# Four-way pallet shuttle for deep storage racks

**Who needs it**
- Warehouse installers, who buy from our dealers, for racks too deep for forklifts and for cold stores.
- It is a low, battery-powered cart. It runs under a pallet, raises it off its ledges and carries it along a storage channel, then along a cross aisle.

**What it must do**
- Carry 1,500 kg on 800 x 1,200 and 1,000 x 1,200 mm pallets, with the 1,200 side across the channel. Half the load may rest on the middle board.
- Reach 1.3 m/s in channels and 1 m/s in aisles, empty.
- Raise a full pallet in 2 s. Go from channel travel with a raised pallet to aisle travel in 4 s.
- Work ten hours on a charge, from -30 to +45 °C.
- Stop within 10 mm of its place. Orders come by Wi-Fi.
- Emergency stop to ISO 13850. Brakes must hold without power, and a fitter must be able to release them when the battery is dead.

**What it must fit**
- Channel rails at 979 mm centres, with guide faces 1,060 apart, 40 to 90 above the rail. The rails are broken for up to 100 where an aisle rail crosses.
- Aisle rails level with them, unbroken, 74 wide at 1,128 centres. Their outer edges are free for guiding.
- Pallet undersides 175 above the rails, to be raised at least 10 clear. The cross aisle has no ledges.
- Parking bays 1,500 long. Dealers' hoists lift 450 kg.

**Service**
- A dealer's fitter changes the channel tyres and the battery with hand tools, leaving the load deck on.
- Wearing parts come from the trade.

**Cost and making**
- 200 a year, at a factory cost of €18,000 or less.
- We are a plate-working and machining shop. New tooling may cost €10,000, and two fitters do the assembly.

# The design

**1. Work out what the brief loads**

- The pallet weighs 1,500 x 9.81 = 14.7 kN. With a deck of about 56 kg, the lift raises 15.3 kN.
- I plan for a shuttle of 350 kg, so the rails carry 1,850 x 9.81 = 18.1 kN.
- When the wheels change, the pallet and up to 325 kg of shuttle rise: 1,825 x 9.81 = 17.9 kN.
- The guide rollers have no stated load. I assume 1 kN each, about a twentieth of the loaded weight.

**2. Two sets of wheels, because of the rail gaps**

Four steered corner wheels could serve both directions. But a single 150 mm wheel sinks 75 - √(75² - 50²) = 19 mm into a 100 mm gap.

So eight channel wheels stand in pairs with axles 177.5 apart, and one wheel of a pair is always on the rail. The aisle rails are unbroken, so four wheels of 125 mm are enough there. They ride 8 mm above rail level until needed.

**3. One crank drive for both the lift and the wheel change**

Separate lifts would each need a gearmotor of nearly the same size, since both raise a full pallet. That means another 15 kg unit, servo drive and brake, which works against the cost aim.

- Four cranks of 26.5 mm radius sit on two shafts. Turned up they raise the deck 26 mm; turned down they press the aisle wheels down 26 mm. The first 8 mm reach the rails, and the other 18 lift the channel wheels clear.
- Lifting asks 15.3 kN x 26.5 mm = 405 N m.
- The wheel change asks more. When the load arrives, the lever is √(26.5² - 8.5²) = 25.1 mm, and the return springs add 1.4 kN: 19.3 x 25.1 = 484 N m. Chain losses bring it to about 500. The planetary gearbox is rated at 560.
- Both ends of the stroke are dead centres, so a resting load asks no torque.
- Duplex 10B chains drive the shafts. About 240 N m on a 35.7 mm pitch radius is 6.7 kN. A strut between the cross members takes this thrust.
- Shims moved from one end of the bearing blocks to the other tension the chains. Both runs grow alike, so the cranks stay in time.

**4. A thin deck that bears a middle board**

Half the pallet on its middle board puts 3.68 kN on each side of the deck. Over the 664 mm between crank rollers that is 3.68 x 664 / 4 = 611 N m.

The deck is 5 mm S355 with folded skirts. A stringer and a chord close each skirt into a box between the inner wheels. With a section modulus of about 6,100 mm³ the stress is 100 MPa. A deeper open section would come down onto the stop button and main switch in the side plate.

Four 18 mm pins guide the deck in rubber-mounted bushes, so all four share side load.

**5. One motor for each direction of travel**

Motors in the four driven channel wheels would need four servo drives. One 2 kW gearmotor with a cross shaft and 08B chains drives both front pairs, and needs one.

- Channel: a rolling pull of about 0.5 kN asks 0.5 x 75 = 38 N m of the rated 97. The rest accelerates a full shuttle at (97 - 38) / 0.075 / 1,850 = 0.43 m/s².
- If one side takes the whole 200 N m peak, its chain pulls 200 / 0.0366 = 5.5 kN. An 08B chain breaks at about 18.
- Axles: with the outer wheels of one end over a gap, an inner wheel there carries 18.1 x 344 / (344 + 255) / 2 = 5.2 kN, 35.5 mm outside its bearing. That is 185 N m, or about 110 MPa on the 26 mm left under the sprockets' keyway. In rotating bending the keyway's notch about doubles that, to some 220; hardened and tempered 42CrMo4 endures about 400.
- Aisle: the other hand of the same gearmotor rides on the aisle shaft and moves down with it, so no jointed shafts are needed. A jaw coupling joins the two half shafts, which drive one wheel on each rail.

**6. Guides that get out of the way**

Six fixed 72 mm rollers guide the shuttle in the channels. The aisle rollers must hang beside the aisle rails, where they would strike them during channel travel. Each therefore swings on an arm. A pin on the descending carrier works in the arm's slot at a 25 mm lever, so 26 mm of stroke gives 60 degrees.

**7. Plates that locate each other**

A cast frame needs patterns that the tooling budget doesn't cover. Laser-cut S355 plates plug together by tenons and need little jigging. The wheel bearings' seats in these plates are bored after welding, because welding moves them. Crank tracks and carrier beams are 450 HB wear steel, as hardened rollers press on their edges.

**8. Power, stopping and wiring**

- The battery holds 48 x 60 = 2,880 Wh, against a mean draw of 270 W. It has its own heater.
- The stop button acts through a safety relay, which cuts the drives' torque and the brakes' feed.
- A hand-held 24 V pack at the service socket opens each brake without the battery. Opened in mid-stroke, the lift's would drop the pallet, so its motor's windings must be shorted meanwhile; the sinking speed has to be worked out.
- Absolute encoders and a camera that reads codes at crossings give position.
- Looms lie in bonded saddles and pass grommets. Only the two aisle motor cables flex, by 26 mm.

**Making**

- Chassis, deck and carriers: laser-cut plate, welded; fits are masked before coating.
- Covers, caps and hood: laser-cut and folded sheet.
- Shafts: turned, milled and ground 42CrMo4.
- Wheels: turned hubs with polyurethane cured on them.
- Guide rollers and chain guides: acetal.
- Bought: gearmotors, drives, battery, bearings, chains, sprockets, sensors, grip strips, keys and screws.

**Assembly**

1. Weld the chassis, bore the seats and coat it.
2. Fit the lift gearmotor and both crank shafts; time the cranks, shim the chains and add the deck's lift blocks.
3. Fit the channel gearmotor, cross shaft and bench-built axles, then chains, side fittings and wheels.
4. Join the two aisle carriers by coupling and beams, add the roller arms, and raise it all in from below. Add posts, springs, arm pivots and guide rollers.
5. Fit floor, electrics, sensors, end tow eyes and battery, then lay the looms.
6. Fit hood, covers, caps and deck. Run empty, then at full load.

For service, one M8 screw and a disc free a channel wheel outward. The battery comes down on its tray, with the shuttle on stands.

**Check against the brief**

- 1,500 kg: the lift torque is met, about 500 of 560 N m. Frame life is estimated at 600,000 full pallets; to be tested.
- Both pallet sizes: met. A 1,000 mm pallet has only 3 mm to spare at each end of the grip strips, so a 10 mm error lets it overhang them by 7.
- Half the load on the middle board: 100 MPa in the middle of the span. The deck's ribs are estimated to see more, about 140 MPa, against a yield of 355. Welds tire well below yield, so their life at this stress has to be worked out, then tested.
- Speed: met. 1,150°/s on a 75 mm radius is 1.5 m/s in channels, where 1.3 is asked; 1,100°/s on 62.5 mm is 1.2 in aisles, against 1.
- Raising and direction change: met at rated speed, with 90° / 56 = 1.6 s of the 2 allowed and 180° / 56 = 3.2 s of the 4. Ramps are to be tested.
- Ten hours: 2,880 / 270 = 10.7 h in mild air, but only if nearly the whole charge can be used; to be tested. Missed at -30 °C, where heating leaves 8 to 9 h. The battery must grow to 60 x 10 / 8 = 75 Ah, about 7 kg more; room for it has to be found. That sum leaves nothing over, so its ten hours in the cold are to be tested.
- -30 to +45 °C, 10 mm positioning, Wi-Fi and ISO 13850: to be tested.
- Brakes: they close by spring, and can be released from outside. Their holding torque is to be tested. Release is missed inside a channel: the guide face stands close in front of the service socket, and (1,060 - 1,054) / 2 = 3 mm beside the guide rollers lets no hand in. Each end therefore has a tow eye behind a notch in its cover, but it needs a release socket too, whose place and leads have to be worked out. For the lift, release in mid-stroke is missed as well, until its motor's windings can be shorted.
- Channel: met, 1,054 wide between faces 1,060 apart; axles 177.5 apart over gaps of 100.
- Aisle rails: met, with 6 mm beside each roller. Carrier bending may double this under a full pallet, and the shuttle must stop within 2 mm before the rollers come down; both are to be tested.
- Pallet height: met. The deck rests at 165.5 and rises to 191.5. Less an estimated 2.8 of sag, the pallet clears its ledges by 13.7, and needs 10. In the aisle it rides on the lowered deck.
- Length: met, 1,361, and about 1,377 while the arms swing, in bays of 1,500.
- Mass: met at the planned 350 kg, as the hoists lift 450. The pieces may add up to about 390, or 397 with the larger battery, so the first one must be weighed.
- Changing tyres: met, as whole wheels.
- Changing the battery: missed. It comes down with the deck on, but its plugs lie above the tray. Catches must hold the tray partway down, on longer leads, to bring the plugs within reach and keep some 30 kg, or nearly 40 with the larger battery, from dropping on the fitter. Their shape, and room for the longer leads, have to be worked out; reaching the plugs is then to be tested. The service manual has a hand-pumped jack take the weight before the catches are opened.
- Wearing parts from the trade: met for bearings, chains, sprockets and grip strips, which are 80 wide, as the trade sells them by the metre; missed for tyres, guide and slot rollers, arm bushes and chain guides, which are made to our drawings. Catalogue parts must replace them, whole wheels in the case of the tyres, as pressing on a tyre takes more than hand tools, with axles and brackets altered to suit; where the trade has none, would the buyer accept spares from our stock?
- €18,000 and the tooling limit: not costed, which must be done before release. The shared crank drive, single travel motors and tenoned plates serve them.
- 200 a year with two fitters: not shown. They would have to finish nearly one shuttle each working day, so their hours must be added up.

Two more points stay open. There is no hand crank, so a shuttle that dies with its deck up is towed out with the pallet raised; the buyer has yet to be asked whether that will do. And under full load the carrier beams bend, which kinks the jaw coupling by an estimated 0.8 to 0.9 degrees. That is close to what such couplings allow, so one that allows more, or stiffer beams, must be found and then tested.

I haven't yet drawn these changes in the model that follows. The end sockets, the shorted windings, the tray's catches, the coupling and the catalogue wearing parts hold up its release; the larger battery holds up only cold stores.

design.py (build123d, millimetres) builds the pieces and their assembly, and ends with product, the parts list, where each made piece names the folder of its shop programs. Its other words: bodies: what moves as one, the first standing still; joins: how the copies of a body hold; joints: a tree, each at 0 in the pose drawn; stops: copies that meet at the end of a range; couples: gears, screws, belts and cables; followers: pushed along until they touch; rolls: how it runs on the floor; springs: their two ends; cables: drawn only; order: each copy with the way it comes from, and how far; show: about six seconds of the product at work; along: threaded on before the wire is fixed; carries: the load of its use; yearly: how many are made in a year; spec: the ratings, loads, sizes and flows of such a product; drives: what moves each axis; tools: tool points with their payload; harnesses: wires and cables with their ends, holds and runs, cut to length. Part 1 of 5:

FILE: design.py
"""Four-way pallet shuttle, 1,500 kg: x along the aisle, y along the channel, z = 0 on the channel rail."""
import functools
import math

from build123d import *


BOTH = (-1, 1)
UP = (Align.CENTER, Align.CENTER, Align.MIN)
DOWN = (Align.CENTER, Align.CENTER, Align.MAX)

# ---- Standard parts
PITCH = {3: 0.5, 4: 0.7, 5: 0.8, 6: 1, 8: 1.25, 10: 1.5, 12: 1.75}
CLEAR = {3: 3.4, 4: 4.5, 5: 5.5, 6: 6.6, 8: 9, 10: 11, 12: 13.5}
SUNK_HEAD = 2.24  # ISO 10642: head across, in thread diameters
WASHERS = {8: (8.4, 16, 1.6), 10: (10.5, 20, 2)}  # ISO 7089
SHAFT_D, SHAFT_PLAY = 30, 0.02  # seats of pressed bearings are ground to k5, and drawn at their nominal size
SLIP_D = SHAFT_D - SHAFT_PLAY  # g6, wherever hubs and bearings slide along a shaft
KEYS = {30: (8, 7, 11, 18.3), 35: (10, 8, 12.5, 20.8)}  # DIN 6885 by shaft: wide, high, the keyways' floor and top from the axis
CLIPS = {25: (1.2, 23.9, 1.3), 30: (1.5, 28.6, 1.6), 62: (2, 65, 2.15)}  # DIN 471, and DIN 472 for 62: thick, groove across, groove wide
B6206, B6005, B6201 = (30, 62, 16), (25, 47, 12), (12, 32, 10)  # ISO 15: bore, outside, width; the 20206 and the inserts have the 6206's sizes
INSERT_L, UNIT_BOLTS, UNIT_T, UNIT_HOLE = 30, 90.5, 5.2, 73  # insert SB206, and its pressed flange housing PFL206
INSERT_SCREWS, BALL_TRACK = [Rot(0, 0, a) * Location((SLIP_D / 2 + 5, 0, 25), (0, 90, 0)) for a in (30, 150)], (23, 4.7)
CHAIN_08B = dict(pitch=12.7, roller=8.51, inner=7.75, width=14.5, pin=(4.45, 17), plate=11.8, tooth=7.2, rows=(0,), teeth=18, hub=23, hub_d=50)  # ISO 606; the connecting link takes 3.7 more on one side
CHAIN_10B = dict(pitch=15.875, roller=10.16, inner=9.65, width=33.2, pin=(5.08, 36.2), plate=14.7, tooth=9, rows=(-8.3, 8.3), teeth=14, hub=40, hub_d=54)  # its connecting link lies on the lift shaft's sprocket, and never leaves it
SPLINE = (8, 32, 38, 6)  # ISO 14: splines, root, outside, wide
SPLINE_PLAY = (0.05, 0.4, 0.15)  # its sliding fit: it centres on the root, H7/f7; the tips are H10/a11, and the flanks H11/d10, drawn at their loosest
EDGE_BREAK = 0.3  # cut edges that a hand meets are broken so far, on the mill or in the tumbler, and are drawn square

# ---- Deck
DECK_X, DECK_Y, DECK_TOP, DECK_T, DECK_R = 500, 511, 164, 5, 5  # half width, half length
DECK_UNDER = DECK_TOP - DECK_T
SKIRT_Z, SKIRT_MID_Z, SKIRT_ARCH_R, GUSSET_X = 130, 138, 78, 395
RECESS_X, SHOULDER_X, RECESS_DEPTH = 289, 316, 9
STRIP_X, STRIP_W, STRIP_L, STRIP_T = 448, 80, 1006, 1.5
DECK_SCREW_X, DECK_SCREW_PITCH = 363, 41
DECK_RIB_Y, DECK_RIB_T, DECK_RIB_LOW, DECK_RIB_END = 403, 15, 128, 146  # ribs and stringers lead the pallet's weight in to the lift blocks
STRINGER_X, STRINGER_T, STRINGER_LOW = 456, 8, 134
CHORD_Y, CHORD_T, CHORD_BEVEL = 205, 10, 3  # between the inner wheels a chord closes stringer and skirt into a box, under the pallet's middle board
CHORD_XS = (STRINGER_X + STRINGER_T, DECK_X - DECK_T)
HAUNCH_Z, HAUNCH_FLAT, HAUNCH_YS = 128, 20, (174, 250)  # a stringer is deepest where a chord ends, and takes over its load there
STROKE, OVERTRAVEL = 26, 2  # the stops lie beyond the cranks' dead centres
TRAVEL = STROKE + OVERTRAVEL

# ---- Chassis
PLATE_T, WEB_T = 10, 8
WALL_X, INNER_X = 443, 381  # inner faces of side plate and inner plate
WALL_OUT, INNER_OUT = WALL_X + PLATE_T, INNER_X + PLATE_T
WALL_Z, FLOOR_Z, PLATE_TOP, MEMBER_TOP = 12, 16, 154, 148
CHEEK_Y, NOSE_Y, END_PLATE_Y = 662, 644, 622
MEMBER_Y, MEMBER_T, LIFT_WEB_Y, BULKHEAD_Y, RIB_X = 268, 12, 386, 503, 210
MEMBER_MID, MEMBER_OUT, BULKHEAD_OUT = MEMBER_Y + MEMBER_T / 2, MEMBER_Y + MEMBER_T, BULKHEAD_Y + PLATE_T
CHAIN_WAY, LOOM_WAY = (44, 24, 9), (300, 42, 16)  # in the cross members: wide, high, corner of a lift chain's; x, z, corner of the looms'
MOTOR_WINDOW, BATTERY_WINDOW = (-234, -164, 58, 112, 15), (-144, -10, 32, 112, 12)  # in the rear cross member: left, right, sill, top, corner
STRUT_H = 36
BULKHEAD_END_Z = 70  # a bulkhead's ends reach down so far behind the side webs, from which they take the channel wheels' moment
WEB_RELIEF_R, WEB_RELIEF_DEPTH = 30, 10  # a hollow in a side web's top edge eases the end of its weld
SILL_T, PAN_T, TRAY_T, PAN_X, TRAY_X = 4, 2, 3, 345, -150
TENON_PLAY, MEMBER_PLAY = 0.2, 0.5  # the plates locate each other for welding; the thicker cross members are cut less true
TENONS = {  # from and to, along the edge that carries it
    "member": (114, 134), "bulkhead": (104, 134), "end plate": (96, 132), "lift web": (100, 120), "pin guide": (229, 259), "rib": (82, 108), "strut": (96, 112),
    "switch bracket": (76, 104), "torque lug": (42, 66), "bridge": (165, 200), "side web": (30, 60), "cap plate": (580, 604), "sill": (324, 364), "roller plate": (-36, 36)}
PAN_SCREWS = [(x, e * MEMBER_MID) for x in (-250, 245) for e in BOTH] + [(x, BULKHEAD_Y + 5) for x in (-245, -60, 60, 245)] + [(x, -BULKHEAD_Y - 5) for x in (60, 245)]
TRAY_SCREWS = [(x, e * MEMBER_MID) for x in (-135, 20, 175) for e in BOTH] + [(RIB_X + 5, y) for y in (-90, 90)]

# ---- Channel wheels and their drive
WHEEL_D, WHEEL_W, WHEEL_X, RIM_D, DISH_D, DISH_DEPTH = 150, 45, 467, 118, 96, 8
AXLE_Z, AXLE_YS = WHEEL_D / 2, (255, 432.5)
DISC_D, DISC_T = 52, 8
HUB_POCKET_DS, HUB_POCKET_DEPTH, HUB_POCKET_R = (50, 104), 28, 3  # a hub is hollow between boss and rim, on the side that its bearing housing covers
HOUSING_D, HOUSING_T, HOUSING_PCD, LIP_D, LIP_T = 110, 12, 94, 54, 3
NOSE_D, NOSE_L = 80, 12  # a housing's spigot; sprockets and inner bearing pass through its bore in the side plate
BEARING_Z = HOUSING_T - LIP_T - B6206[2]  # the 6206's inner face, from the face that its housing is screwed to
AXLE_X, COLLAR_D, RING_T = 377, 38, 3.5  # inner end of an axle
STACK_X, FIXED_X = INNER_X + B6005[2], WALL_OUT + BEARING_Z  # the room between an axle's bearings
CHAIN_XS = tuple(STACK_X + RING_T + k * CHAIN_08B["hub"] for k in (0.5, 1.5))
CROSS_Y, CROSS_Z, CROSS_END, GEARBOX_X, SHAFT_HOLE = -157.5, 102, 438, -198, 38
CROSS_TAKE_UP = (-1, 3)  # the cross shaft's bearings slide so far, to tension the drive chains
HEAD_WAY_L, HEAD_WAY_W, HEAD_WAY_DEPTH, HEAD_WAY_R = 122, 16.4, 4, 8  # a groove that sinks their bolts' heads clear of the chain, and keeps them from turning
HEAD_WAY_AT = (CROSS_Y + sum(CROSS_TAKE_UP) / 2, CROSS_Z)
JOCKEY_Y, JOCKEY_LIFT, JOCKEY_TAKE_UP = -sum(AXLE_YS) / 2, 5, (-5, 28)  # a roller in a slot lifts each pair chain's upper run, and takes up 2% of wear
BOX_W, BOX_BACK, BOX_OFFSET, BOX_H, BOX_BOLTS, HOLLOW_L, MOTOR_W, MOTOR_L = 90, 56, 5, 100, 68, 94, 100, 219  # travel gearmotor
TORQUE_ARM_T, TORQUE_BUSH = 6, (10, 25, 40)  # each gearmotor rides on its shaft, and an arm with a rubber bush takes its torque
CHANNEL_EYE, AISLE_EYE = (-364, 50), (0, 48)  # the arms' bushes, as (y, z) and (x, z)
TORQUE_LUG_X = GEARBOX_X + (BOX_W + TORQUE_ARM_T - TORQUE_BUSH[2]) / 2 - WEB_T

# ---- Channel guide rollers
ROLLER_D, ROLLER_H, ROLLER_X, ROLLER_Y, ROLLER_Z, SLEEVE_FLANGE = 72, 25, 491, 546, 50, 1
TOP_PLATE_T, LOW_PLATE_T, WASHER_T, CORNER_RIB_YS = 4, 8, 1, (497, 526)
LOW_PLATE_Z, TOP_PLATE_Z = ROLLER_Z - SLEEVE_FLANGE - LOW_PLATE_T, ROLLER_Z + ROLLER_H + SLEEVE_FLANGE

# ---- Lift: level cranks are the middle position
LIFT_Y, LIFT_YS, LIFT_Z = 340, {-1: -340, 1: 324}, 104  # the deck's blocks; the front and the rear shaft
ROLLER_GAP = 0.5  # a level crank's roller is clear of both its tracks
CRANK_R, CRANK_X, CRANK_T, SQUARE = STROKE + ROLLER_GAP, 330, 18, 22
LIFT_SHAFT_D, LIFT_NECK_X, LIFT_HUB_L, LIFT_KEY_L = 35, -262, 60, 56  # left of the neck it passes over the aisle shaft
FOLLOWER_D, FOLLOWER_W, CRANK_PIN_D = 35, 19, 15  # yoke roller NUTR15
KEEPER_D, KEEPER_T, KEEPER_SCREW_PITCH, KEEPER_THREAD = 32, 8, 11, 13.5
PIN_POCKET_D, PIN_POCKET_DEPTH, PIN_GROOVE_D, PIN_GROOVE_W = 20, 3.5, 14.3, 1.1  # groove for DIN 471, 15 x 1
BLOCK_X, BLOCK_T, BLOCK_ENDS, BLOCK_SCREW_PITCH = 309, 20, (-40, 58), 68
BLOCK_SCREW_ZS = [LIFT_Z + v * BLOCK_SCREW_PITCH / 2 for v in BOTH]
STRUT_X = BLOCK_X + (BLOCK_T - PLATE_T) / 2
# Shims tension the lift chains: moved from a block's outer end to its inner end they stretch both runs alike, so the cranks stay in time.
SHIM_T = {"Thin": 0.5, "Thick": 2}
SHIMS, INNER_SHIMS = ["Thin"] * 4 + ["Thick"] * 3, {-1: 4, 1: 5}
REST_Z, LIFT_BLOCK_T = 144, 25
# Deck pins and carrier posts slide with 0.05 of play in bushes that lie in rubber, which shares the load among the four and lets the deck bend.
PIN_D, PIN_PLAY, GUIDE_BUSH_D, GUIDE_BORE, GUIDE_T = 18, 0.05, 20, 32, 20
PIN_X, PIN_Y, PIN_L, STOP_WASHER_T = DECK_SCREW_X, 244, GUIDE_T + TRAVEL, 2
LIFT_MOTOR_Y, LIFT_MOTOR_Z, LIFT_PILOT_D, LIFT_PCD, LIFT_BOLTS = 199, 83, 80, 108, 8
LIFT_CHAIN_X = {1: 243, -1: 283}  # to the rear shaft, to the front shaft
FLAG_X, FLAG_T, SWITCH_X, SWITCH_R, SWITCH_L, SWITCH_HOLE = 60, 15, 84, 32, 30, 8.5
CHAIN_GUIDE_H, CHAIN_GUIDE_T, UPPER_GUIDE_L, UPPER_GUIDE_ZS = 29.5, 25, 90, (99, 116)

# ---- Aisle carriers
AISLE_D, AISLE_W, AISLE_RIM_D, AISLE_X, AISLE_GAP = 125, 70, 100, 290, 8
AISLE_Z = AISLE_D / 2 + AISLE_GAP
CARRIER_Y, FORK_Y, CARRIER_LOW, CARRIER_TOP = 516, 602, 22, 133  # inner faces of the two wheel plates
AISLE_HUB_Y, AISLE_END, AISLE_KEY = (CARRIER_Y + PLATE_T + FORK_Y - AISLE_W) / 2, 626, 63
INSERT_Y, FIXED_Y = AISLE_HUB_Y - 2, FORK_Y + PLATE_T + BEARING_Z  # a hub and a spacer ring lie between these faces of its two bearings
BEAM_X, BEAM_T, BEAM_TOP, LAP_T = 351, 15, LIFT_Z - FOLLOWER_D / 2 - ROLLER_GAP, 12
LAP_X, LAP_Z, LAP_SCREW_YS, LAP_DOWEL_YS, DOWEL_D, DOWEL_L = BEAM_X + BEAM_T, 40.5, (414, 474), (386, 500), 12, 26
BEAM_LOW, INSTEP_Z = 16, BULKHEAD_END_Z - 4  # the beams' ends and the lap plates' insteps pass under the bulkheads
AISLE_BOX_Y, COUPLING_D, COUPLING_L, COUPLING_GAP = -448, 65, 90, 20
POST_X, POST_Y, POST_FOOT_D = 195, 564, 35
BRIDGE_T, LUG_T, LUG_SCREW_PITCH = 12, 15, 24
SPRING_D, SPRING_WIRE, SPRING_COILS, SPRING_FREE = 46, 4.5, 7.5, 125
HATCH_T, HATCH_SCREWS = 4, [(235, 128), (356, 30)]  # behind each hatch an aisle axle is drawn out by the M8 in its end, with its housing
CARRIER_SWITCH_AT, CARRIER_SWITCH_L, CARRIER_SWITCH_GAP = (185, CARRIER_TOP - 3), 22, 2.5  # at two opposite corners a switch sees a fork plate's top edge, until it has sunk by 3

# ---- Aisle guide rollers on their swinging arms
AISLE_ROLLER_D, ARM_X = 42, 416  # the aisle rails leave 6 beside each roller; the code reader stops the shuttle within 2 before they swing down
ARM_T, PIVOT_Y, PIVOT_Z, ARM_OUT, ARM_DROP, ARM_BUSH_D = 20, 530, 62.5, 98, 80, 20
PIVOT_D, SPIGOT_D, PIVOT_L, E_GROOVE_D, E_CLIP_T = 16, 10, 50, 12, 1.3  # DIN 6799, 12
DRIVE_PIN_D, DRIVE_PIN_L, DRIVE_PIN_THREAD, DRIVE_PIN_HEAD = 12, 50, (10, 16), (18, 9)  # shoulder screw ISO 7379
BOSS_D, BOSS_L, SLOT_ROLLER_D, SLOT_ROLLER_L, SLOT_BUSH_D, SLOT_BUSH_L = 24, 26, 18, 23, 14, 20
ARM_LEVER, DRIVE_PIN_LOW = 25, 14  # the pin's path, from the pivot: how far out, and where it ends
DRIVE_PIN_Y, DRIVE_PIN_Z, ARM_SWING = PIVOT_Y + ARM_LEVER, PIVOT_Z + DRIVE_PIN_LOW + STROKE, math.degrees(STROKE / ARM_LEVER)

# ---- End covers and corner caps
COVER_T, COVER_R, COVER_X, COVER_Y0, COVER_Y, COVER_TOP, COVER_MID, COVER_LOW = 2, 3, 452, 518, 671, 156, 153, 23
SLIT_X, SLIT_W, NOTCH_XS, NOTCH_TOP, LEG_Z = 312, 9, (392, 440), 124, 60
COVER_SCREW_X, COVER_SCREW_Y, CORNER_SEAM = 160, 540, 0.4
CAP_T, CAP_X, CAP_Y, CAP_LOW, CAP_STEP = 3, 398, 649, 62, 84
CAP_SCREW_X, CAP_SCREW_YS, CAP_SCREW_Z, CAP_SMALL_SCREW = 417, (546, 587), 99, (633, 72)
PAD_AT, PAD_SIZE = (-126, -613), (155, 64, 4)
END_EYE_Z, EYE_NOTCH = 29, (54, 60, 8)  # a tow eye at each end, behind a notch in the cover's lower edge: wide, top, corner
BUFFERS_AT = [(240, 28), (355, 44)]  # behind the front flanges
BRIDGE_Z = COVER_MID - COVER_T - BRIDGE_T
SLIDER_Z, POST_Z = BRIDGE_Z - GUIDE_T, FLOOR_Z + LUG_T

# ---- Sensors, and the fittings of the left side as (y, z)
GAP_SENSOR_AT, GAP_SENSOR_W, GAP_SCREW_PITCH, GAP_SCREW_DROP = (-170, 118), 42, 32, 29
RAIL_SENSOR_AT, RAIL_SENSOR_SIZE, RAIL_SENSOR_SCREWS = (467, 553), (50, 50, 23), [(-12, -17), (-12, 17)]
RAIL_SENSOR_GAP = 0.8  # two washers keep it off the tip of the roller's screw
RAIL_PLUG_AT, RAIL_PLUG_SIZE = (-31, 16, -8), (12, 14, 12)  # the angled outlet of its lead, on the sensor
PALLET_SENSOR_Z, PALLET_SCREW_PITCH, PALLET_FOOT_T = 88, 56, 6
AERIAL_AT, AERIAL_SCREW_PITCH, STOP_AT, KEY_AT, SWITCH_AT, EYE_AT = (-83, 66), 68, (108, 117), (38, 97), (162, 116), (73, 24)
SOCKETS_AT, SOCKET_SCREW_PITCH, PLUGS_AT = {"Charging": (160, 58), "Service": (113, 58)}, 30, [(79, 112), (-143, 114)]
AISLE_SENSOR_AT, AISLE_SENSOR_L = (55, 117), 24  # one looks each way along the aisle

# ---- Electrics
PANEL_XS, PANEL_YS, PANEL_T, UNIT_Y, UNIT_SCREW_PITCH, FOOT_T = (-268, 345), (400, 502), 8, 450, 90, 4
PANEL_TOP = FLOOR_Z + PANEL_T
UNIT_X = {"channel": -222, "fuses": -125, "lift": -28, "contactor": 48, "converter": 115, "relay": 174}
PANEL_SCREWS = [(-181, 410), (-181, 486), (202, 410), (202, 486)]
AISLE_DRIVE_AT = (245, -445)
READER_AT, BRAKE_RESISTOR_AT, PRECHARGE_AT = (90, 58), (140, 62), (105, 80)  # (x, z) on front cross member, front bulkhead and rear bulkhead
HOOD_T, HOOD_Z, HOOD_SEAT_X, HOOD_SCREW_XS = 1.5, 144, 245, (-225, -80, 80, 225)
BOARD_AT, BOARD_SIZE, BOARD_HOLES, STANDOFF_H = (276, 445), (134, 86, 1.6), (124, 76), 10
BATTERY_XS, BATTERY_YS, BATTERY_H, BMS_Y, BMS_H = (-144, 206), (-138, 132), 129, -262, 62
BATTERY_SCREWS = [(x, y) for x in (-120, 180) for y in (-230, 105)]
CONTACTS_AT, RADIO_Y = (-215, 195), 20
BAY_X = (WALL_X + INNER_OUT) / 2
UNIT_FRONT, SOCKET_H, CABLE_WAY_Z, MOUNT_H = 8 - UNIT_SCREW_PITCH / 2, 4, 128, 5.5
CLINCH_HOLE = 5.4  # for an M4 clinch nut
CABLE_WAYS = {"Web": ((0, 34), 30, 15, 7), "End": ((0, CABLE_WAY_Z), 100, 20, 9), "Bay": ((474, CABLE_WAY_Z), 44, 28, 10)}  # with grommets: middle, wide, high, corner
UNIT_SOCKETS = {  # x, y, z, wide, deep: on the unit's top, or on its front
    "Servo drive": {"supply": (0, -20, 44, 14, 28), "control": (0, 22, 44, 16, 11), "motor": (12, UNIT_FRONT, 28, 40, 16), "feedback": (-24, UNIT_FRONT, 28, 14, 11),
                    "chopper": (24, -6, 44, 11, 16), "link": (-24, 6, 44, 11, 11)},
    "Fuse block": {"channel": (-40, -20, 40, 14, 28), "lift": (40, -20, 40, 14, 28), "contactor": (14, 4, 40, 14, 28), "control": (-34, 24, 40, 14, 10),
                   "battery": (3, UNIT_FRONT, 26, 30, 16), "aisle": (35, UNIT_FRONT, 14, 27, 16)},
    "Contactor": {"main": (-12, 4, 42, 14, 28), "coil": (14, -22, 42, 11, 11), "precharge": (14, 4, 42, 11, 16)},
    "DC converter": {"in": (-12, 22, 34, 11, 11), "out": (12, 8, 34, 11, 11)},
    "Safety relay": {"stop": (0, 26, 36, 14, 11), "coil": (-10, -26, 36, 11, 11), "board": (4, -10, 36, 16, 11), "precharge": (-8, 8, 36, 11, 16)},
    "Wi-Fi client": {"bus": (0, -24, 26, 14, 14), "aerial": (0, UNIT_FRONT, 16, 9, 9)},
    "Code reader": {"bus": (0, UNIT_FRONT, 20, 12, 12)},
    "Brake resistor": {"leads": (7, UNIT_FRONT, 13, 14, 6), "thermostat": (-11, UNIT_FRONT, 11, 8, 6)},
    "Precharge resistor": {"leads": (0, -24, 14, 10, 6)},
    "Charging contact block": {"out": (20, 20, 12, 14, 28)}}
BATTERY_PORTS = {"main": (-122, 42), "floor": (-122, 68), "can": (-112, 94), "enable": (-132, 98), "socket": (-122, 122)}  # (x, z) on its rear face
TRAVEL_GLANDS = {hand: [(BOX_BACK + MOTOR_L + 12, BOX_OFFSET, hand * (z - BOX_OFFSET)) for z in (20, -20)] for hand in BOTH}  # power, feedback
LIFT_GLANDS = [(50, -10, z) for z in (-258, -286)]
BUS, STOP, BRAKES = ["CAN_H", "CAN_L"], ["STO1", "STO2"], ["CHANNEL", "AISLE", "LIFT"]


def fed(branch, *signals):
    """The nets of a unit on one of the board's fused 24 V branches."""
    return [f"24V_{branch}", "GND", *signals]


DRIVE_NETS = {name: fed("DRIVES", *BUS, *STOP, "BRAKE_FEED", f"{name}_BRAKE+") for name in BRAKES}
THERMOSTAT = ["24V_SAFETY", "24V_RELAY"]
PORTS = {  # what hangs on each header of the controller board, with its nets in the order of the header's pins
    "J1": {"converter": fed("IN")},
    "J2": {"relay": fed("RELAY", *STOP, "24V_BRAKES", "BRAKE_FEED", "COIL-")},
    "J3": {"lift drive": DRIVE_NETS["LIFT"], "channel drive": DRIVE_NETS["CHANNEL"]},
    "J4": {"aisle drive": DRIVE_NETS["AISLE"], "thermostat": THERMOSTAT, "pallet 1": fed("FRONT", "FRONT_PALLET_A"), "pallet 2": fed("FRONT", "FRONT_PALLET_B"),
           "gap": fed("FRONT", "FRONT_GAP"), "carrier": fed("FRONT", "FRONT_CARRIER")},
    "J5": {"pallet 1": fed("REAR", "REAR_PALLET_A"), "pallet 2": fed("REAR", "REAR_PALLET_B"), "gap": fed("REAR", "REAR_GAP"), "carrier": fed("REAR", "REAR_CARRIER")},
    "J6": {"rail": fed("SIDES", "REAR_RAIL"), "aisle": fed("SIDES", "RIGHT_AISLE")},
    "J7": {"switch 1": fed("LIFT", "LIFT_DOWN"), "switch 2": fed("LIFT", "LIFT_LEVEL"), "switch 3": fed("LIFT", "LIFT_UP"), "battery": fed("BUS", *BUS)},
    "J8": {"radio": fed("BUS", *BUS), "service": ["GND", *BUS, *(f"{name}_RELEASE" for name in BRAKES)], "key": ["24V_BUS", "KEY"], "rail": fed("SIDES", "FRONT_RAIL"), "aisle": fed("SIDES", "LEFT_AISLE")}}
HEADERS = {  # place on the board, turn, ways
    "J1": ((-57, 14), 90, 2), "J2": ((-57, -10), 90, 8), "J3": ((-41, 33), 0, 16), "J4": ((12, -33), 0, 22),
    "J5": ((26, 33), 0, 12), "J6": ((49, 33), 0, 6), "J7": ((-40, -33), 0, 14), "J8": ((-6, 33), 0, 18)}


# ======== Sketch helpers
def outline(*corners):
    """A closed outline through (x, y) or (x, y, corner radius)."""
    with BuildSketch(mode=Mode.PRIVATE) as sketch:
        points = [c[:2] for c in corners]
        clockwise = sum(a[0] * b[1] - a[1] * b[0] for a, b in zip(points, points[1:] + points[:1])) < 0
        Polygon(*(points[::-1] if clockwise else points), align=None)
        for x, y, radius in (c for c in corners if len(c) == 3):
            fillet(sketch.vertices().sort_by_distance((x, y, 0))[0], radius)
    return sketch.sketch


def symmetric(*half):
    """The corners of a right half, and of its mirror image."""
    return [*half, *((-c[0], *c[1:]) for c in reversed(half))]


def window(x0, x1, y0, y1, radius=0):
    return outline(*((x, y, radius) if radius else (x, y) for x, y in ((x0, y0), (x1, y0), (x1, y1), (x0, y1))))


def section(*corners):
    """Half the section of a round piece, as (radius, z)."""
    return Plane.XZ * outline(*corners)


def folded(path, thickness, radius):
    """The section of sheet that lies to the right of a path, with one inner radius at all bends."""
    points = [Vector(*p) for p in path]
    ways = [(b - a).normalized() for a, b in zip(points, points[1:])]
    near, far = [], []
    for k, point in enumerate(points):
        before, after = ways[max(k - 1, 0)], ways[min(k, len(ways) - 1)]
        mitre = (before + after).cross(Vector(0, 0, 1)) * (thickness / (1 + before.dot(after)))
        turn = before.cross(after).Z
        radii = [(), ()] if abs(turn) < 1e-9 else [(radius,), (radius + thickness,)][::1 if turn > 0 else -1]
        near.append((point.X, point.Y, *radii[0]))
        far.append((point.X + mitre.X, point.Y + mitre.Y, *radii[1]))
    return outline(*near, *far[::-1])


def bolt_circle(centre, diameter):
    return [(centre[0] + u * diameter / 8 ** 0.5, centre[1] + v * diameter / 8 ** 0.5) for u in BOTH for v in BOTH]


def slot(centre, travel, width, upright=False):
    """Lets a round piece move from travel[0] to travel[1] off its centre."""
    with BuildSketch(mode=Mode.PRIVATE) as sketch:
        with Locations(Location(centre, 90 * upright) * Pos(sum(travel) / 2, 0)):
            SlotCenterToCenter(travel[1] - travel[0], width)
    return sketch.sketch


def tenon(name, edge, way, length=PLATE_T):
    """Stands on an upright edge, and ends flush with the far face of the plate that it enters."""
    return window(edge, edge + way * length, *TENONS[name])


def mortise(x0, x1, y0, y1, play=TENON_PLAY):
    (x0, x1), (y0, y1), gap = sorted((x0, x1)), sorted((y0, y1)), play / 2
    return window(x0 - gap, x1 + gap, y0 - gap, y1 + gap)


def pitch_radius(chain):
    return chain["pitch"] / 2 / math.sin(math.pi / chain["teeth"])


AXLES = [(e * y, AXLE_Z) for e in BOTH for y in AXLE_YS]
JOCKEY_AT = (JOCKEY_Y, AXLE_Z + pitch_radius(CHAIN_08B) + JOCKEY_LIFT - (CHAIN_08B["plate"] + AISLE_ROLLER_D) / 2)
LIFT_FLANGE = [(LIFT_PCD / 2 * math.cos(a), LIFT_PCD / 2 * math.sin(a)) for a in (math.tau * (k + 0.5) / LIFT_BOLTS for k in range(LIFT_BOLTS))]
LIFT_SWITCHES = [(LIFT_YS[1] - SWITCH_R, LIFT_Z), (LIFT_YS[1], LIFT_Z - SWITCH_R), (LIFT_YS[1] + SWITCH_R, LIFT_Z)]


# ======== Chassis: plates are drawn flat, as (y, z) or (x, z) of the shuttle
def rib_notches(rib_low):
    """Room for the deck's two ribs, 4 beside and 3 under them."""
    return [window(e * (DECK_RIB_Y - 4), e * (DECK_RIB_Y + DECK_RIB_T + 4), rib_low - 3, DECK_TOP, 3) for e in BOTH]


def sill_notches():
    return [mortise(*(e * y for y in TENONS["sill"]), 0, FLOOR_Z + SILL_T) for e in BOTH]


def cable_way(name, grow=0):
    (x, z), wide, high, corner = CABLE_WAYS[name]
    return window(x - wide / 2 - grow, x + wide / 2 + grow, z - high / 2 - grow, z + high / 2 + grow, corner + grow)


def side_plate(left):
    """The outer wall. The left one has its outer face at z = 0, and carries the fittings."""
    with BuildPart() as plate:
        with BuildSketch():
            add(outline(*symmetric(
                (BULKHEAD_OUT, WALL_Z, 3), (BULKHEAD_OUT, LOW_PLATE_Z + LOW_PLATE_T), (PIVOT_Y + 15, LOW_PLATE_Z + LOW_PLATE_T), (PIVOT_Y + 15, TOP_PLATE_Z, 3),
                (590, TOP_PLATE_Z, 8), (608, CAP_LOW + 2, 8), (NOSE_Y, CAP_LOW + 2, 8), (NOSE_Y, PLATE_TOP - 4, 2),
                (COVER_Y0, PLATE_TOP - 4), (COVER_Y0, SKIRT_Z - 2, 2), (BULKHEAD_Y - 20, SKIRT_Z - 2, 30), (BULKHEAD_Y - 60, PLATE_TOP, 10))))
            with Locations(*AXLES):
                Circle(NOSE_D / 2, mode=Mode.SUBTRACT)  # H7
            with Locations(*(p for axle in AXLES for p in bolt_circle(axle, HOUSING_PCD))):
                Circle(6 / 2, mode=Mode.SUBTRACT)
            with Locations(*((e * y, CAP_SCREW_Z) for e in BOTH for y in CAP_SCREW_YS)):
                Circle(8 / 2, mode=Mode.SUBTRACT)
            with Locations(*((e * CAP_SMALL_SCREW[0], CAP_SMALL_SCREW[1]) for e in BOTH)):
                Circle(5 / 2, mode=Mode.SUBTRACT)
            with Locations(*((e * PIVOT_Y, PIVOT_Z) for e in BOTH)):
                Circle(PIVOT_D / 2, mode=Mode.SUBTRACT)
            add([*rib_notches(DECK_RIB_END), *sill_notches(), slot(JOCKEY_AT, JOCKEY_TAKE_UP, CLEAR[8], upright=True)], mode=Mode.SUBTRACT)
            add(mortise(*TENONS["roller plate"], LOW_PLATE_Z, TOP_PLATE_Z + TOP_PLATE_T), mode=Mode.SUBTRACT)  # for both plates of the middle roller
            with Locations(AISLE_SENSOR_AT):
                Circle(18.3 / 2, mode=Mode.SUBTRACT)
            if left:
                for size, places in ((22.3, [STOP_AT]), (16.3, [KEY_AT, SWITCH_AT]), (16, [AERIAL_AT, *PLUGS_AT]), (21, SOCKETS_AT.values()), (10, [EYE_AT]),
                                     (4, [(AERIAL_AT[0] + u * AERIAL_SCREW_PITCH / 2, AERIAL_AT[1]) for u in BOTH]),
                                     (3, [(y, z + v * SOCKET_SCREW_PITCH / 2) for y, z in SOCKETS_AT.values() for v in BOTH])):
                    with Locations(*places):
                        Circle(size / 2, mode=Mode.SUBTRACT)
            else:
                with Locations((CROSS_Y, CROSS_Z)):  # the cross shaft goes in here
                    Circle(SHAFT_HOLE / 2, mode=Mode.SUBTRACT)
        extrude(amount=PLATE_T)
    return plate.part


def make_left_side_plate():
    return side_plate(left=True)


def make_right_side_plate():
    return side_plate(left=False)


def inner_plate(left):
    """Inner wall of a chain bay; its ends are the cheeks behind the end covers. The left one has the bay at z = 0."""
    with BuildPart() as plate:
        with BuildSketch():
            add(window(-CHEEK_Y, CHEEK_Y, FLOOR_Z, PLATE_TOP, 3))
            with Locations(*AXLES):  # H7: the 6005 float in these
                Circle(B6005[1] / 2, mode=Mode.SUBTRACT)
            for reach, width in ((0, UNIT_HOLE), (UNIT_BOLTS / 2, CLEAR[10])):  # the cross shaft's flange unit and its two screws
                add(slot((CROSS_Y, CROSS_Z), (CROSS_TAKE_UP[0] - reach, CROSS_TAKE_UP[1] + reach), width), mode=Mode.SUBTRACT)
            with Locations(*((e * DRIVE_PIN_Y, FLOOR_Z) for e in BOTH)):  # the arms' drive pins come up these slots
                SlotCenterToCenter(2 * (DRIVE_PIN_Z - FLOOR_Z), BOSS_D + 6, rotation=90, mode=Mode.SUBTRACT)
            with Locations(*((e * PIVOT_Y, PIVOT_Z) for e in BOTH)):
                Circle(SPIGOT_D / 2, mode=Mode.SUBTRACT)
            with Locations(*((y, LIFT_Z) for y in LIFT_YS.values())), PolarLocations(CRANK_R, 1, 30):  # a crank's roller comes off through here
                Circle(FOLLOWER_D / 2 + 3.5, mode=Mode.SUBTRACT)
            for opening in ((-85, 110, 44, 126), (130, 205, 96, 132), (130, 205, 40, 78)):  # hand holes
                add(window(*opening, 10), mode=Mode.SUBTRACT)
            add([cable_way("Bay"), *rib_notches(DECK_RIB_LOW), *sill_notches()], mode=Mode.SUBTRACT)
            for e in BOTH:
                for name, y, t in (("member", MEMBER_Y, MEMBER_T), ("lift web", LIFT_WEB_Y, WEB_T), ("bulkhead", BULKHEAD_Y, PLATE_T), ("side web", BULKHEAD_Y, PLATE_T), ("end plate", END_PLATE_Y, WEB_T)):
                    add(mortise(e * y, e * (y + t), *TENONS[name]), mode=Mode.SUBTRACT)
                for name, top, t in (("pin guide", REST_Z, GUIDE_T), ("cap plate", PLATE_TOP, PLATE_T)):
                    add(mortise(*(e * y for y in TENONS[name]), top - t, top), mode=Mode.SUBTRACT)
        extrude(amount=PLATE_T)
        with Locations(*(Location((*axle, 0 if left else PLATE_T), (180 * left, 0, 0)) for axle in AXLES)):  # lead-ins
            CounterSinkHole(B6005[1] / 2, B6005[1] / 2 + 1, counter_sink_angle=90)
        with BuildSketch(Plane.XY.offset(0 if left else PLATE_T - HEAD_WAY_DEPTH)):
            with Locations(HEAD_WAY_AT):
                RectangleRounded(HEAD_WAY_L, HEAD_WAY_W, HEAD_WAY_R)
        extrude(amount=HEAD_WAY_DEPTH, mode=Mode.SUBTRACT)
    return plate.part


def make_left_inner_plate():
    return inner_plate(left=True)


def make_right_inner_plate():
    return inner_plate(left=False)


def cross_member(e):
    """The carrier beams, and on the left the aisle shaft, come up into its lower edge. On the right its lower chord runs on under the lift chain."""
    chain_z = LIFT_MOTOR_Z + (LIFT_Z - LIFT_MOTOR_Z) * (e * MEMBER_MID - LIFT_MOTOR_Y) / (LIFT_YS[e] - LIFT_MOTOR_Y)
    notch, (wide, high, corner) = BEAM_TOP + 3.5, CHAIN_WAY
    shoulder = [(BEAM_X - 4, notch, 5), (LAP_X + 4, notch, 5), (INNER_X, 98), (INNER_X, REST_Z), (BEAM_X - 10, REST_Z), (BEAM_X - 20, MEMBER_TOP)]
    with BuildPart() as plate:
        with BuildSketch():
            add(outline((LOOM_WAY[0], FLOOR_Z, 2), LOOM_WAY, (BEAM_X - 4, LOOM_WAY[1], 5), *symmetric(*shoulder),
                        (4 - BEAM_X, 52, 5), (-AISLE_X - 19, 52, 5), (-AISLE_X - 19, notch, 18), (19 - AISLE_X, notch, 18), (19 - AISLE_X, FLOOR_Z, 2)))
            add([tenon("member", s * INNER_X, s) for s in BOTH])
            for opening in (MOTOR_WINDOW, BATTERY_WINDOW) if e > 0 else ((-160, 20, 34, 112, 5),):
                add(window(*opening), mode=Mode.SUBTRACT)
            for name, x, t in (("rib", RIB_X, PLATE_T), ("strut", STRUT_X, PLATE_T), ("switch bracket", SWITCH_X, WEB_T) if e > 0 else ("torque lug", TORQUE_LUG_X, WEB_T)):
                add(mortise(x, x + t, *TENONS[name], MEMBER_PLAY), mode=Mode.SUBTRACT)
            for z in (round(chain_z + v * pitch_radius(CHAIN_10B)) for v in BOTH):  # the two runs of a lift chain
                add(window(LIFT_CHAIN_X[e] - wide / 2, LIFT_CHAIN_X[e] + wide / 2, z - high / 2, z + high / 2 if z < LIFT_Z else DECK_TOP, corner), mode=Mode.SUBTRACT)
            with Locations(*((s * (BLOCK_X + BLOCK_T / 2), z) for s in BOTH for z in BLOCK_SCREW_ZS)):
                Circle(CLEAR[10] / 2, mode=Mode.SUBTRACT)
            if e < 0:
                with Locations(*((LIFT_CHAIN_X[e], z) for z in UPPER_GUIDE_ZS)):
                    Circle(CLEAR[5] / 2, mode=Mode.SUBTRACT)
                with Locations(READER_AT), GridLocations(UNIT_SCREW_PITCH, 0, 2, 1):
                    Circle(4 / 2, mode=Mode.SUBTRACT)
        extrude(amount=MEMBER_T)
        with BuildSketch(Plane.XZ.offset(-FLOOR_Z)):
            with Locations(*((x, MEMBER_T / 2) for x, y in PAN_SCREWS + TRAY_SCREWS if y == MEMBER_MID)):
                Circle(5 / 2)
        extrude(amount=-12, mode=Mode.SUBTRACT)
    return plate.part


def make_front_cross_member():
    return cross_member(-1)


def make_rear_cross_member():
    return cross_member(1)


def bulkhead(e):
    """The aisle wheels' inner bearings and the carrier beams come up into its lower edge."""
    r = B6206[1] / 2 + 4
    with BuildPart() as plate:
        with BuildSketch():
            add(outline(*symmetric((AISLE_X - r, FLOOR_Z, 2), (AISLE_X - r, AISLE_Z + r, r - 1), (AISLE_X + r / 2, AISLE_Z + r, r), (INNER_X, BULKHEAD_END_Z), (INNER_X, MEMBER_TOP))))
            add([tenon("bulkhead", s * INNER_X, s) for s in BOTH])
            with Locations((0, CABLE_WAY_Z)):
                SlotOverall(100, 20, mode=Mode.SUBTRACT)
            with Locations(PRECHARGE_AT if e > 0 else BRAKE_RESISTOR_AT), GridLocations(UNIT_SCREW_PITCH, 0, 2, 1):
                Circle(4 / 2, mode=Mode.SUBTRACT)
            if e > 0:  # seat of the hood
                add(window(-HOOD_SEAT_X - 3, HOOD_SEAT_X + 3, HOOD_Z, DECK_TOP, 2), mode=Mode.SUBTRACT)
            else:  # for the bush of the aisle torque arm
                add(slot(AISLE_EYE, (-AISLE_EYE[1], 0), TORQUE_BUSH[1] + 8, upright=True), mode=Mode.SUBTRACT)
        extrude(amount=PLATE_T)
        with BuildSketch(Plane.XZ.offset(-FLOOR_Z)):
            with Locations(*((x, PLATE_T / 2) for x, y in PAN_SCREWS if y == e * (BULKHEAD_Y + 5))):
                Circle(5 / 2)
        extrude(amount=-12, mode=Mode.SUBTRACT)
        if e > 0:
            with BuildSketch(Plane.XZ.offset(-HOOD_Z)):
                with Locations(*((x, PLATE_T / 2) for x in HOOD_SCREW_XS)):
                    Circle(5 / 2)
            extrude(amount=12, mode=Mode.SUBTRACT)
    return plate.part


def make_front_bulkhead():
    return bulkhead(-1)


def make_rear_bulkhead():
    return bulkhead(1)


def make_end_plate():
    with BuildPart() as plate:
        with BuildSketch():
            add([window(-INNER_X, INNER_X, FLOOR_Z, COVER_MID - COVER_T), *(tenon("end plate", s * INNER_X, s) for s in BOTH)])
            add([mortise(*(s * x for x in TENONS["bridge"]), BRIDGE_Z, DECK_TOP) for s in BOTH], mode=Mode.SUBTRACT)
            add([cable_way("End"), window(-140, 140, 42, 98, 15)], mode=Mode.SUBTRACT)
            with Locations((0, END_EYE_Z)):  # tapped for the tow eye
                Circle(10 / 2, mode=Mode.SUBTRACT)
            with Locations(*((s * AISLE_X, FLOOR_Z) for s in BOTH)):
                SlotCenterToCenter(2 * (AISLE_Z - FLOOR_Z), HOUSING_D + 6, rotation=90, mode=Mode.SUBTRACT)
            with Locations(*((s * POST_X + u * LUG_SCREW_PITCH / 2, FLOOR_Z + LUG_T / 2) for s in BOTH for u in BOTH)):
                Circle(CLEAR[8] / 2, mode=Mode.SUBTRACT)
            with Locations(*((s * x, z) for s in BOTH for x, z in HATCH_SCREWS)):
                Circle(5 / 2, mode=Mode.SUBTRACT)
            with Locations(*symmetric(CARRIER_SWITCH_AT)):
                Circle(SWITCH_HOLE / 2, mode=Mode.SUBTRACT)
        extrude(amount=WEB_T)
    return plate.part


def make_axle_hatch():
    """Closes an arch of the end plate, and carries a pallet sensor."""
    with BuildPart() as plate:
        with BuildSketch():
            add(window(HATCH_SCREWS[0][0] - 10, HATCH_SCREWS[1][0] + 10, FLOOR_Z, HATCH_SCREWS[0][1] + 10, 4))
            with Locations(*HATCH_SCREWS):
                Circle(6 / 2, mode=Mode.SUBTRACT)
            with Locations((SLIT_X, PALLET_SENSOR_Z)), GridLocations(0, PALLET_SCREW_PITCH, 1, 2):
                Circle(4 / 2, mode=Mode.SUBTRACT)
        extrude(amount=HATCH_T)
    return plate.part


def make_motor_rib():
    """Carries the lift gearmotor, and keeps chain grease off the battery."""
    with BuildPart() as plate:
        with BuildSketch():
            add([window(-MEMBER_Y, MEMBER_Y, FLOOR_Z, MEMBER_TOP), *(tenon("rib", e * MEMBER_Y, e, MEMBER_T) for e in BOTH)])
            with Locations((LIFT_MOTOR_Y, LIFT_MOTOR_Z)):
                Circle(LIFT_PILOT_D / 2, mode=Mode.SUBTRACT)
            with Locations((CROSS_Y, CROSS_Z)):
                Circle(25, mode=Mode.SUBTRACT)
        extrude(amount=PLATE_T)
        with Locations((LIFT_MOTOR_Y, LIFT_MOTOR_Z, PLATE_T)), Locations(*LIFT_FLANGE):
            CounterSinkHole(CLEAR[10] / 2, SUNK_HEAD * 10 / 2, counter_sink_angle=90)
        with BuildSketch(Plane.XZ.offset(-FLOOR_Z)):
            with Locations(*((y, PLATE_T / 2) for x, y in TRAY_SCREWS if x == RIB_X + 5)):
                Circle(5 / 2)
        extrude(amount=-12, mode=Mode.SUBTRACT)
    return plate.part


def make_lift_strut():
    """Stands between the cross members, in line with the right bearing blocks, and takes the lift chains' 6.7 kN in compression."""
    with BuildPart() as plate:
        with BuildSketch():
            add([window(-MEMBER_Y, MEMBER_Y, LIFT_Z - STRUT_H / 2, LIFT_Z + STRUT_H / 2), *(tenon("strut", e * MEMBER_Y, e, MEMBER_T) for e in BOTH)])
            with Locations((CROSS_Y, CROSS_Z)):  # an eye round the cross shaft
                add(outline(*symmetric((20, -STRUT_H / 2 - PLATE_T, 20), (70, -10), (70, 10), (20, STRUT_H / 2 + PLATE_T, 20))))
            add(slot((CROSS_Y, CROSS_Z), CROSS_TAKE_UP, STRUT_H), mode=Mode.SUBTRACT)
            with Locations(*((LIFT_MOTOR_Y + y, LIFT_MOTOR_Z + z) for y, z in LIFT_FLANGE if abs(LIFT_MOTOR_Z + z - LIFT_Z) < STRUT_H / 2)):
                Circle(12 / 2, mode=Mode.SUBTRACT)  # a driver reaches the gearmotor's screws through these
        extrude(amount=PLATE_T)
    return plate.part

def make_torque_lug():
    """Holds the bush of the channel torque arm, in a slot that follows the chains' take-up."""
    (y, z), root = CHANNEL_EYE, -MEMBER_OUT
    with BuildPart() as plate:
        with BuildSketch():
            add([outline((root, z - 22), (root, z + 30), (y - 16, z + 15, 10), (y - 16, z - 15, 10)), tenon("torque lug", root, 1, MEMBER_T)])
            add(slot(CHANNEL_EYE, CROSS_TAKE_UP, CLEAR[10]), mode=Mode.SUBTRACT)
        extrude(amount=WEB_T)
    return plate.part


def torque_arm(corners, eye):
    """Drawn about the hollow shaft; z = 0 lies on the gearbox."""
    with BuildPart() as arm:
        with BuildSketch():
            add(outline(*corners))
            Circle(27, mode=Mode.SUBTRACT)
            with Locations(eye):
                Circle(TORQUE_BUSH[1] / 2, mode=Mode.SUBTRACT)  # H7
        extrude(amount=TORQUE_ARM_T)
        with Locations((0, 0, TORQUE_ARM_T)), GridLocations(BOX_BOLTS, BOX_BOLTS, 2, 2):
            CounterSinkHole(CLEAR[8] / 2, SUNK_HEAD * 8 / 2, counter_sink_angle=90)
    return arm.part


def make_channel_torque_arm():
    """Reaches through the front cross member and under the lift shaft."""
    x, y, half = CHANNEL_EYE[0] - CROSS_Y, CHANNEL_EYE[1] - CROSS_Z, BOX_W / 2
    return torque_arm([(half, -half, 10), (half, half, 10), (-half, half, 10), (x + 95, y + 42, 60), (x - 21, y + 18, 18), (x - 21, y - 24, 18)], (x, y))


def make_aisle_torque_arm():
    x, y, half = AISLE_EYE[0] + AISLE_X, AISLE_EYE[1] - AISLE_Z, BOX_W / 2
    return torque_arm([(-half, -half, 10), (-half, half, 10), (half, half, 30), (x + 22, y + 18, 18), (x + 22, -half, 18)], (x, y))


def make_switch_bracket():
    root, tip = MEMBER_OUT, LIFT_YS[1] + SWITCH_R + 12
    with BuildPart() as plate:
        with BuildSketch():
            add([outline((root, 60), (tip, 60, 25), (tip, 118, 4), (root, 118)), tenon("switch bracket", root, -1, MEMBER_T)])
            add(window(LIFT_YS[1] - 23, LIFT_YS[1] + 23, LIFT_Z - 21, DECK_TOP, 19), mode=Mode.SUBTRACT)
            with Locations(*LIFT_SWITCHES):
                Circle(SWITCH_HOLE / 2, mode=Mode.SUBTRACT)
        extrude(amount=WEB_T)
    return plate.part


def make_sill():
    """Floor of a chain bay."""
    with BuildPart() as plate:
        with BuildSketch():
            Rectangle(WALL_X - INNER_OUT, 2 * BULKHEAD_Y)
            add([window(INNER_X - BAY_X, WALL_OUT - BAY_X, *(e * y for y in TENONS["sill"])) for e in BOTH])
            with Locations(*((0, RADIO_Y + v * UNIT_SCREW_PITCH / 2) for v in BOTH)):
                Circle(4 / 2, mode=Mode.SUBTRACT)
            with Locations((0, -LIFT_Y), (0, LIFT_Y)):  # drains
                Circle(5, mode=Mode.SUBTRACT)
        extrude(amount=SILL_T)
    return plate.part


def make_side_web():
    with BuildPart() as plate:
        with BuildSketch():
            add([window(INNER_OUT - BAY_X, WALL_X - BAY_X, FLOOR_Z, SKIRT_Z - 2), tenon("side web", INNER_OUT - BAY_X, -1)])
            add(cable_way("Web"), mode=Mode.SUBTRACT)  # for a rail sensor's lead
            with Locations((0, SKIRT_Z - 2 - WEB_RELIEF_DEPTH + WEB_RELIEF_R)):
                Circle(WEB_RELIEF_R, mode=Mode.SUBTRACT)
        extrude(amount=PLATE_T)
    return plate.part


def make_lift_web():
    with BuildPart() as plate:
        with BuildSketch():
            add(outline((BLOCK_X - 1, 56, 5), (BEAM_X - 4, 56, 10), (BEAM_X - 4, BEAM_TOP + 3.5, 5), (INNER_X, BEAM_TOP + 3.5), (INNER_X, REST_Z),
                        (BEAM_X - 10, REST_Z), (BEAM_X - 20, MEMBER_TOP), (BLOCK_X - 1, MEMBER_TOP, 5)))
            add(tenon("lift web", INNER_X, 1))
            with Locations(*((BLOCK_X + BLOCK_T / 2, z) for z in BLOCK_SCREW_ZS)):
                Circle(CLEAR[10] / 2, mode=Mode.SUBTRACT)
        extrude(amount=WEB_T)
    return plate.part


def make_pin_guide():
    with BuildPart() as plate:
        with BuildSketch():
            add([outline((PIN_X - 25, PIN_Y - 26, 20), (INNER_X, PIN_Y - 26), (INNER_X, MEMBER_Y), (PIN_X - 25, MEMBER_Y)), tenon("pin guide", INNER_X, 1)])
            with Locations((PIN_X, PIN_Y)):
                Circle(GUIDE_BORE / 2, mode=Mode.SUBTRACT)  # H7 for the rubber mount
        extrude(amount=GUIDE_T)
    return plate.part


def make_cap_plate():
    """Its M8 holes also take the four eyes by which the shuttle is hoisted."""
    with BuildPart() as plate:
        with BuildSketch():
            add([window(INNER_OUT, WALL_X, CAP_SCREW_YS[0] - 24, CAP_SCREW_YS[1] + 24), tenon("cap plate", INNER_OUT, -1)])
            with Locations(*((CAP_SCREW_X, y) for y in CAP_SCREW_YS)):
                Circle(8 / 2, mode=Mode.SUBTRACT)
        extrude(amount=PLATE_T)
    return plate.part


def make_post_bridge():
    """Holds the top of a carrier post, stops the carrier, and takes a cover screw."""
    with BuildPart() as plate:
        with BuildSketch():
            add([window(COVER_SCREW_X - 15, POST_X + 25, BULKHEAD_OUT, END_PLATE_Y), window(*TENONS["bridge"], END_PLATE_Y, END_PLATE_Y + WEB_T)])
            with Locations((POST_X, POST_Y)):
                Circle(PIN_D / 2, mode=Mode.SUBTRACT)
            with Locations((COVER_SCREW_X, COVER_SCREW_Y)):
                Circle(6 / 2, mode=Mode.SUBTRACT)
        extrude(amount=BRIDGE_T)
    return plate.part


def make_post_lug():
    reach = END_PLATE_Y - POST_Y
    with BuildPart() as lug:
        extrude(outline((-23, -24, 20), (23, -24, 20), (23, reach), (-23, reach)), amount=LUG_T)
        with Locations(Plane.YX):
            CounterSinkHole(CLEAR[10] / 2, SUNK_HEAD * 10 / 2, counter_sink_angle=90)
        with BuildSketch(Plane.XZ.offset(-reach)):
            with Locations(*((u * LUG_SCREW_PITCH / 2, LUG_T / 2) for u in BOTH)):
                Circle(8 / 2)
        extrude(amount=18, mode=Mode.SUBTRACT)
    return lug.part


def roller_plate(corner, lower):
    """Drawn about the roller's pin, +x outward. The lower plates are tapped; each pair is welded screwed to a gauge of the roller's height."""
    wall = WALL_OUT - ROLLER_X
    with BuildPart() as plate:
        with BuildSketch():
            if not corner:
                nose, half, corner = (17, 14, 16) if lower else (27, 23, 26)
                add([outline((wall, -41), (nose, -half, corner), (nose, half, corner), (wall, 41)), tenon("roller plate", wall, -1)])
            elif lower:
                add(outline((wall, -56), (wall + 8, -56, 3), (wall + 14, -33, 6), (26, -33, 22), (26, 37, 26), (wall - PLATE_T, 37, 2), (wall - PLATE_T, BULKHEAD_OUT - ROLLER_Y), (wall, BULKHEAD_OUT - ROLLER_Y)))
                with Locations(*((RAIL_SENSOR_AT[0] + u - ROLLER_X, RAIL_SENSOR_AT[1] + v - ROLLER_Y) for u, v in RAIL_SENSOR_SCREWS)):
                    Circle(4 / 2, mode=Mode.SUBTRACT)
            else:
                add(outline((wall, -32), (26, -32, 25), (26, 29, 25), (wall + 12, 29, 12), (wall + 12, -4, 5), (wall, -10)))
            Circle(8 / 2 if lower else CLEAR[8] / 2, mode=Mode.SUBTRACT)
        extrude(amount=LOW_PLATE_T if lower else TOP_PLATE_T)
    return plate.part


def make_upper_corner_roller_plate():
    return roller_plate(corner=True, lower=False)


def make_lower_corner_roller_plate():
    return roller_plate(corner=True, lower=True)


def make_upper_middle_roller_plate():
    return roller_plate(corner=False, lower=False)


def make_lower_middle_roller_plate():
    return roller_plate(corner=False, lower=True)


def make_corner_rib():
    """Lies on the side plate beside a corner cap, and backs the upper roller plate."""
    with BuildPart() as rib:
        extrude(window(*CORNER_RIB_YS, TOP_PLATE_Z + TOP_PLATE_T, SKIRT_Z - 2, 2), amount=PLATE_T)
    return rib.part


def make_floor_pan():
    edge, step = MEMBER_OUT + 4, AISLE_X - 35
    with BuildPart() as pan:
        with BuildSketch():  # the aisle gearmotor sinks through the open corner
            add(outline((-PAN_X, -LIFT_WEB_Y, 5), (30, -LIFT_WEB_Y, 10), (30, -BULKHEAD_OUT, 3), (step, -BULKHEAD_OUT, 3), (step, -BULKHEAD_Y), (PAN_X, -BULKHEAD_Y, 5),
                        *symmetric((PAN_X, BULKHEAD_Y, 5), (step, BULKHEAD_Y), (step, BULKHEAD_OUT, 3))))
            add(window(READER_AT[0] - 28, READER_AT[0] + 28, -edge - 36, 0, 5), mode=Mode.SUBTRACT)  # the code reader looks down through here
            with Locations((-AISLE_X, 0)):  # the coupling dips into this
                RectangleRounded(52, COUPLING_L + 10, 5, mode=Mode.SUBTRACT)
            add(window(TRAY_X - 1, RIB_X + PLATE_T + 4, -edge, edge, 3), mode=Mode.SUBTRACT)
            with Locations(CONTACTS_AT):
                Rectangle(72, 72, mode=Mode.SUBTRACT)
            with Locations(*PAN_SCREWS, *PANEL_SCREWS, *((LIFT_CHAIN_X[-1], y) for y in (20, 70))):
                Circle(6 / 2, mode=Mode.SUBTRACT)
            with Locations(*((CONTACTS_AT[0], CONTACTS_AT[1] + v * UNIT_SCREW_PITCH / 2) for v in BOTH), *((AISLE_DRIVE_AT[0] + u * UNIT_SCREW_PITCH / 2, AISLE_DRIVE_AT[1]) for u in BOTH)):
                Circle(CLINCH_HOLE / 2, mode=Mode.SUBTRACT)
        extrude(amount=PAN_T)
    return pan.part


def make_battery_tray():
    edge = MEMBER_OUT + 3
    with BuildPart() as tray:  # the battery comes out downward on it
        with BuildSketch():
            add(window(TRAY_X, RIB_X + PLATE_T + 3, -edge, edge, 3))
            with Locations(*TRAY_SCREWS):
                Circle(6 / 2, mode=Mode.SUBTRACT)
            with Locations(*BATTERY_SCREWS):
                Circle(CLEAR[8] / 2, mode=Mode.SUBTRACT)
        extrude(amount=TRAY_T)
    return tray.part


def make_electrical_plate():
    with BuildPart() as plate:  # also the drives' heat spreader
        with BuildSketch():
            add(window(*PANEL_XS, *PANEL_YS, 4))
            add(window(BLOCK_X - 5, DECK_X, 0, PANEL_YS[0] + 2, 1), mode=Mode.SUBTRACT)  # to pass a bearing block's screws
            add(window(AISLE_X - 24, AISLE_X + 24, INSERT_Y - INSERT_L - 6, BULKHEAD_OUT, 4), mode=Mode.SUBTRACT)  # an aisle bearing comes down here
            with Locations(*((x, UNIT_Y + v * UNIT_SCREW_PITCH / 2) for x in UNIT_X.values() for v in BOTH)):
                Circle(4 / 2, mode=Mode.SUBTRACT)
            with Locations(*PANEL_SCREWS):
                Circle(5 / 2, mode=Mode.SUBTRACT)
            with Locations(BOARD_AT), GridLocations(*BOARD_HOLES, 2, 2):
                Circle(3 / 2, mode=Mode.SUBTRACT)
        extrude(amount=PANEL_T)
    return plate.part
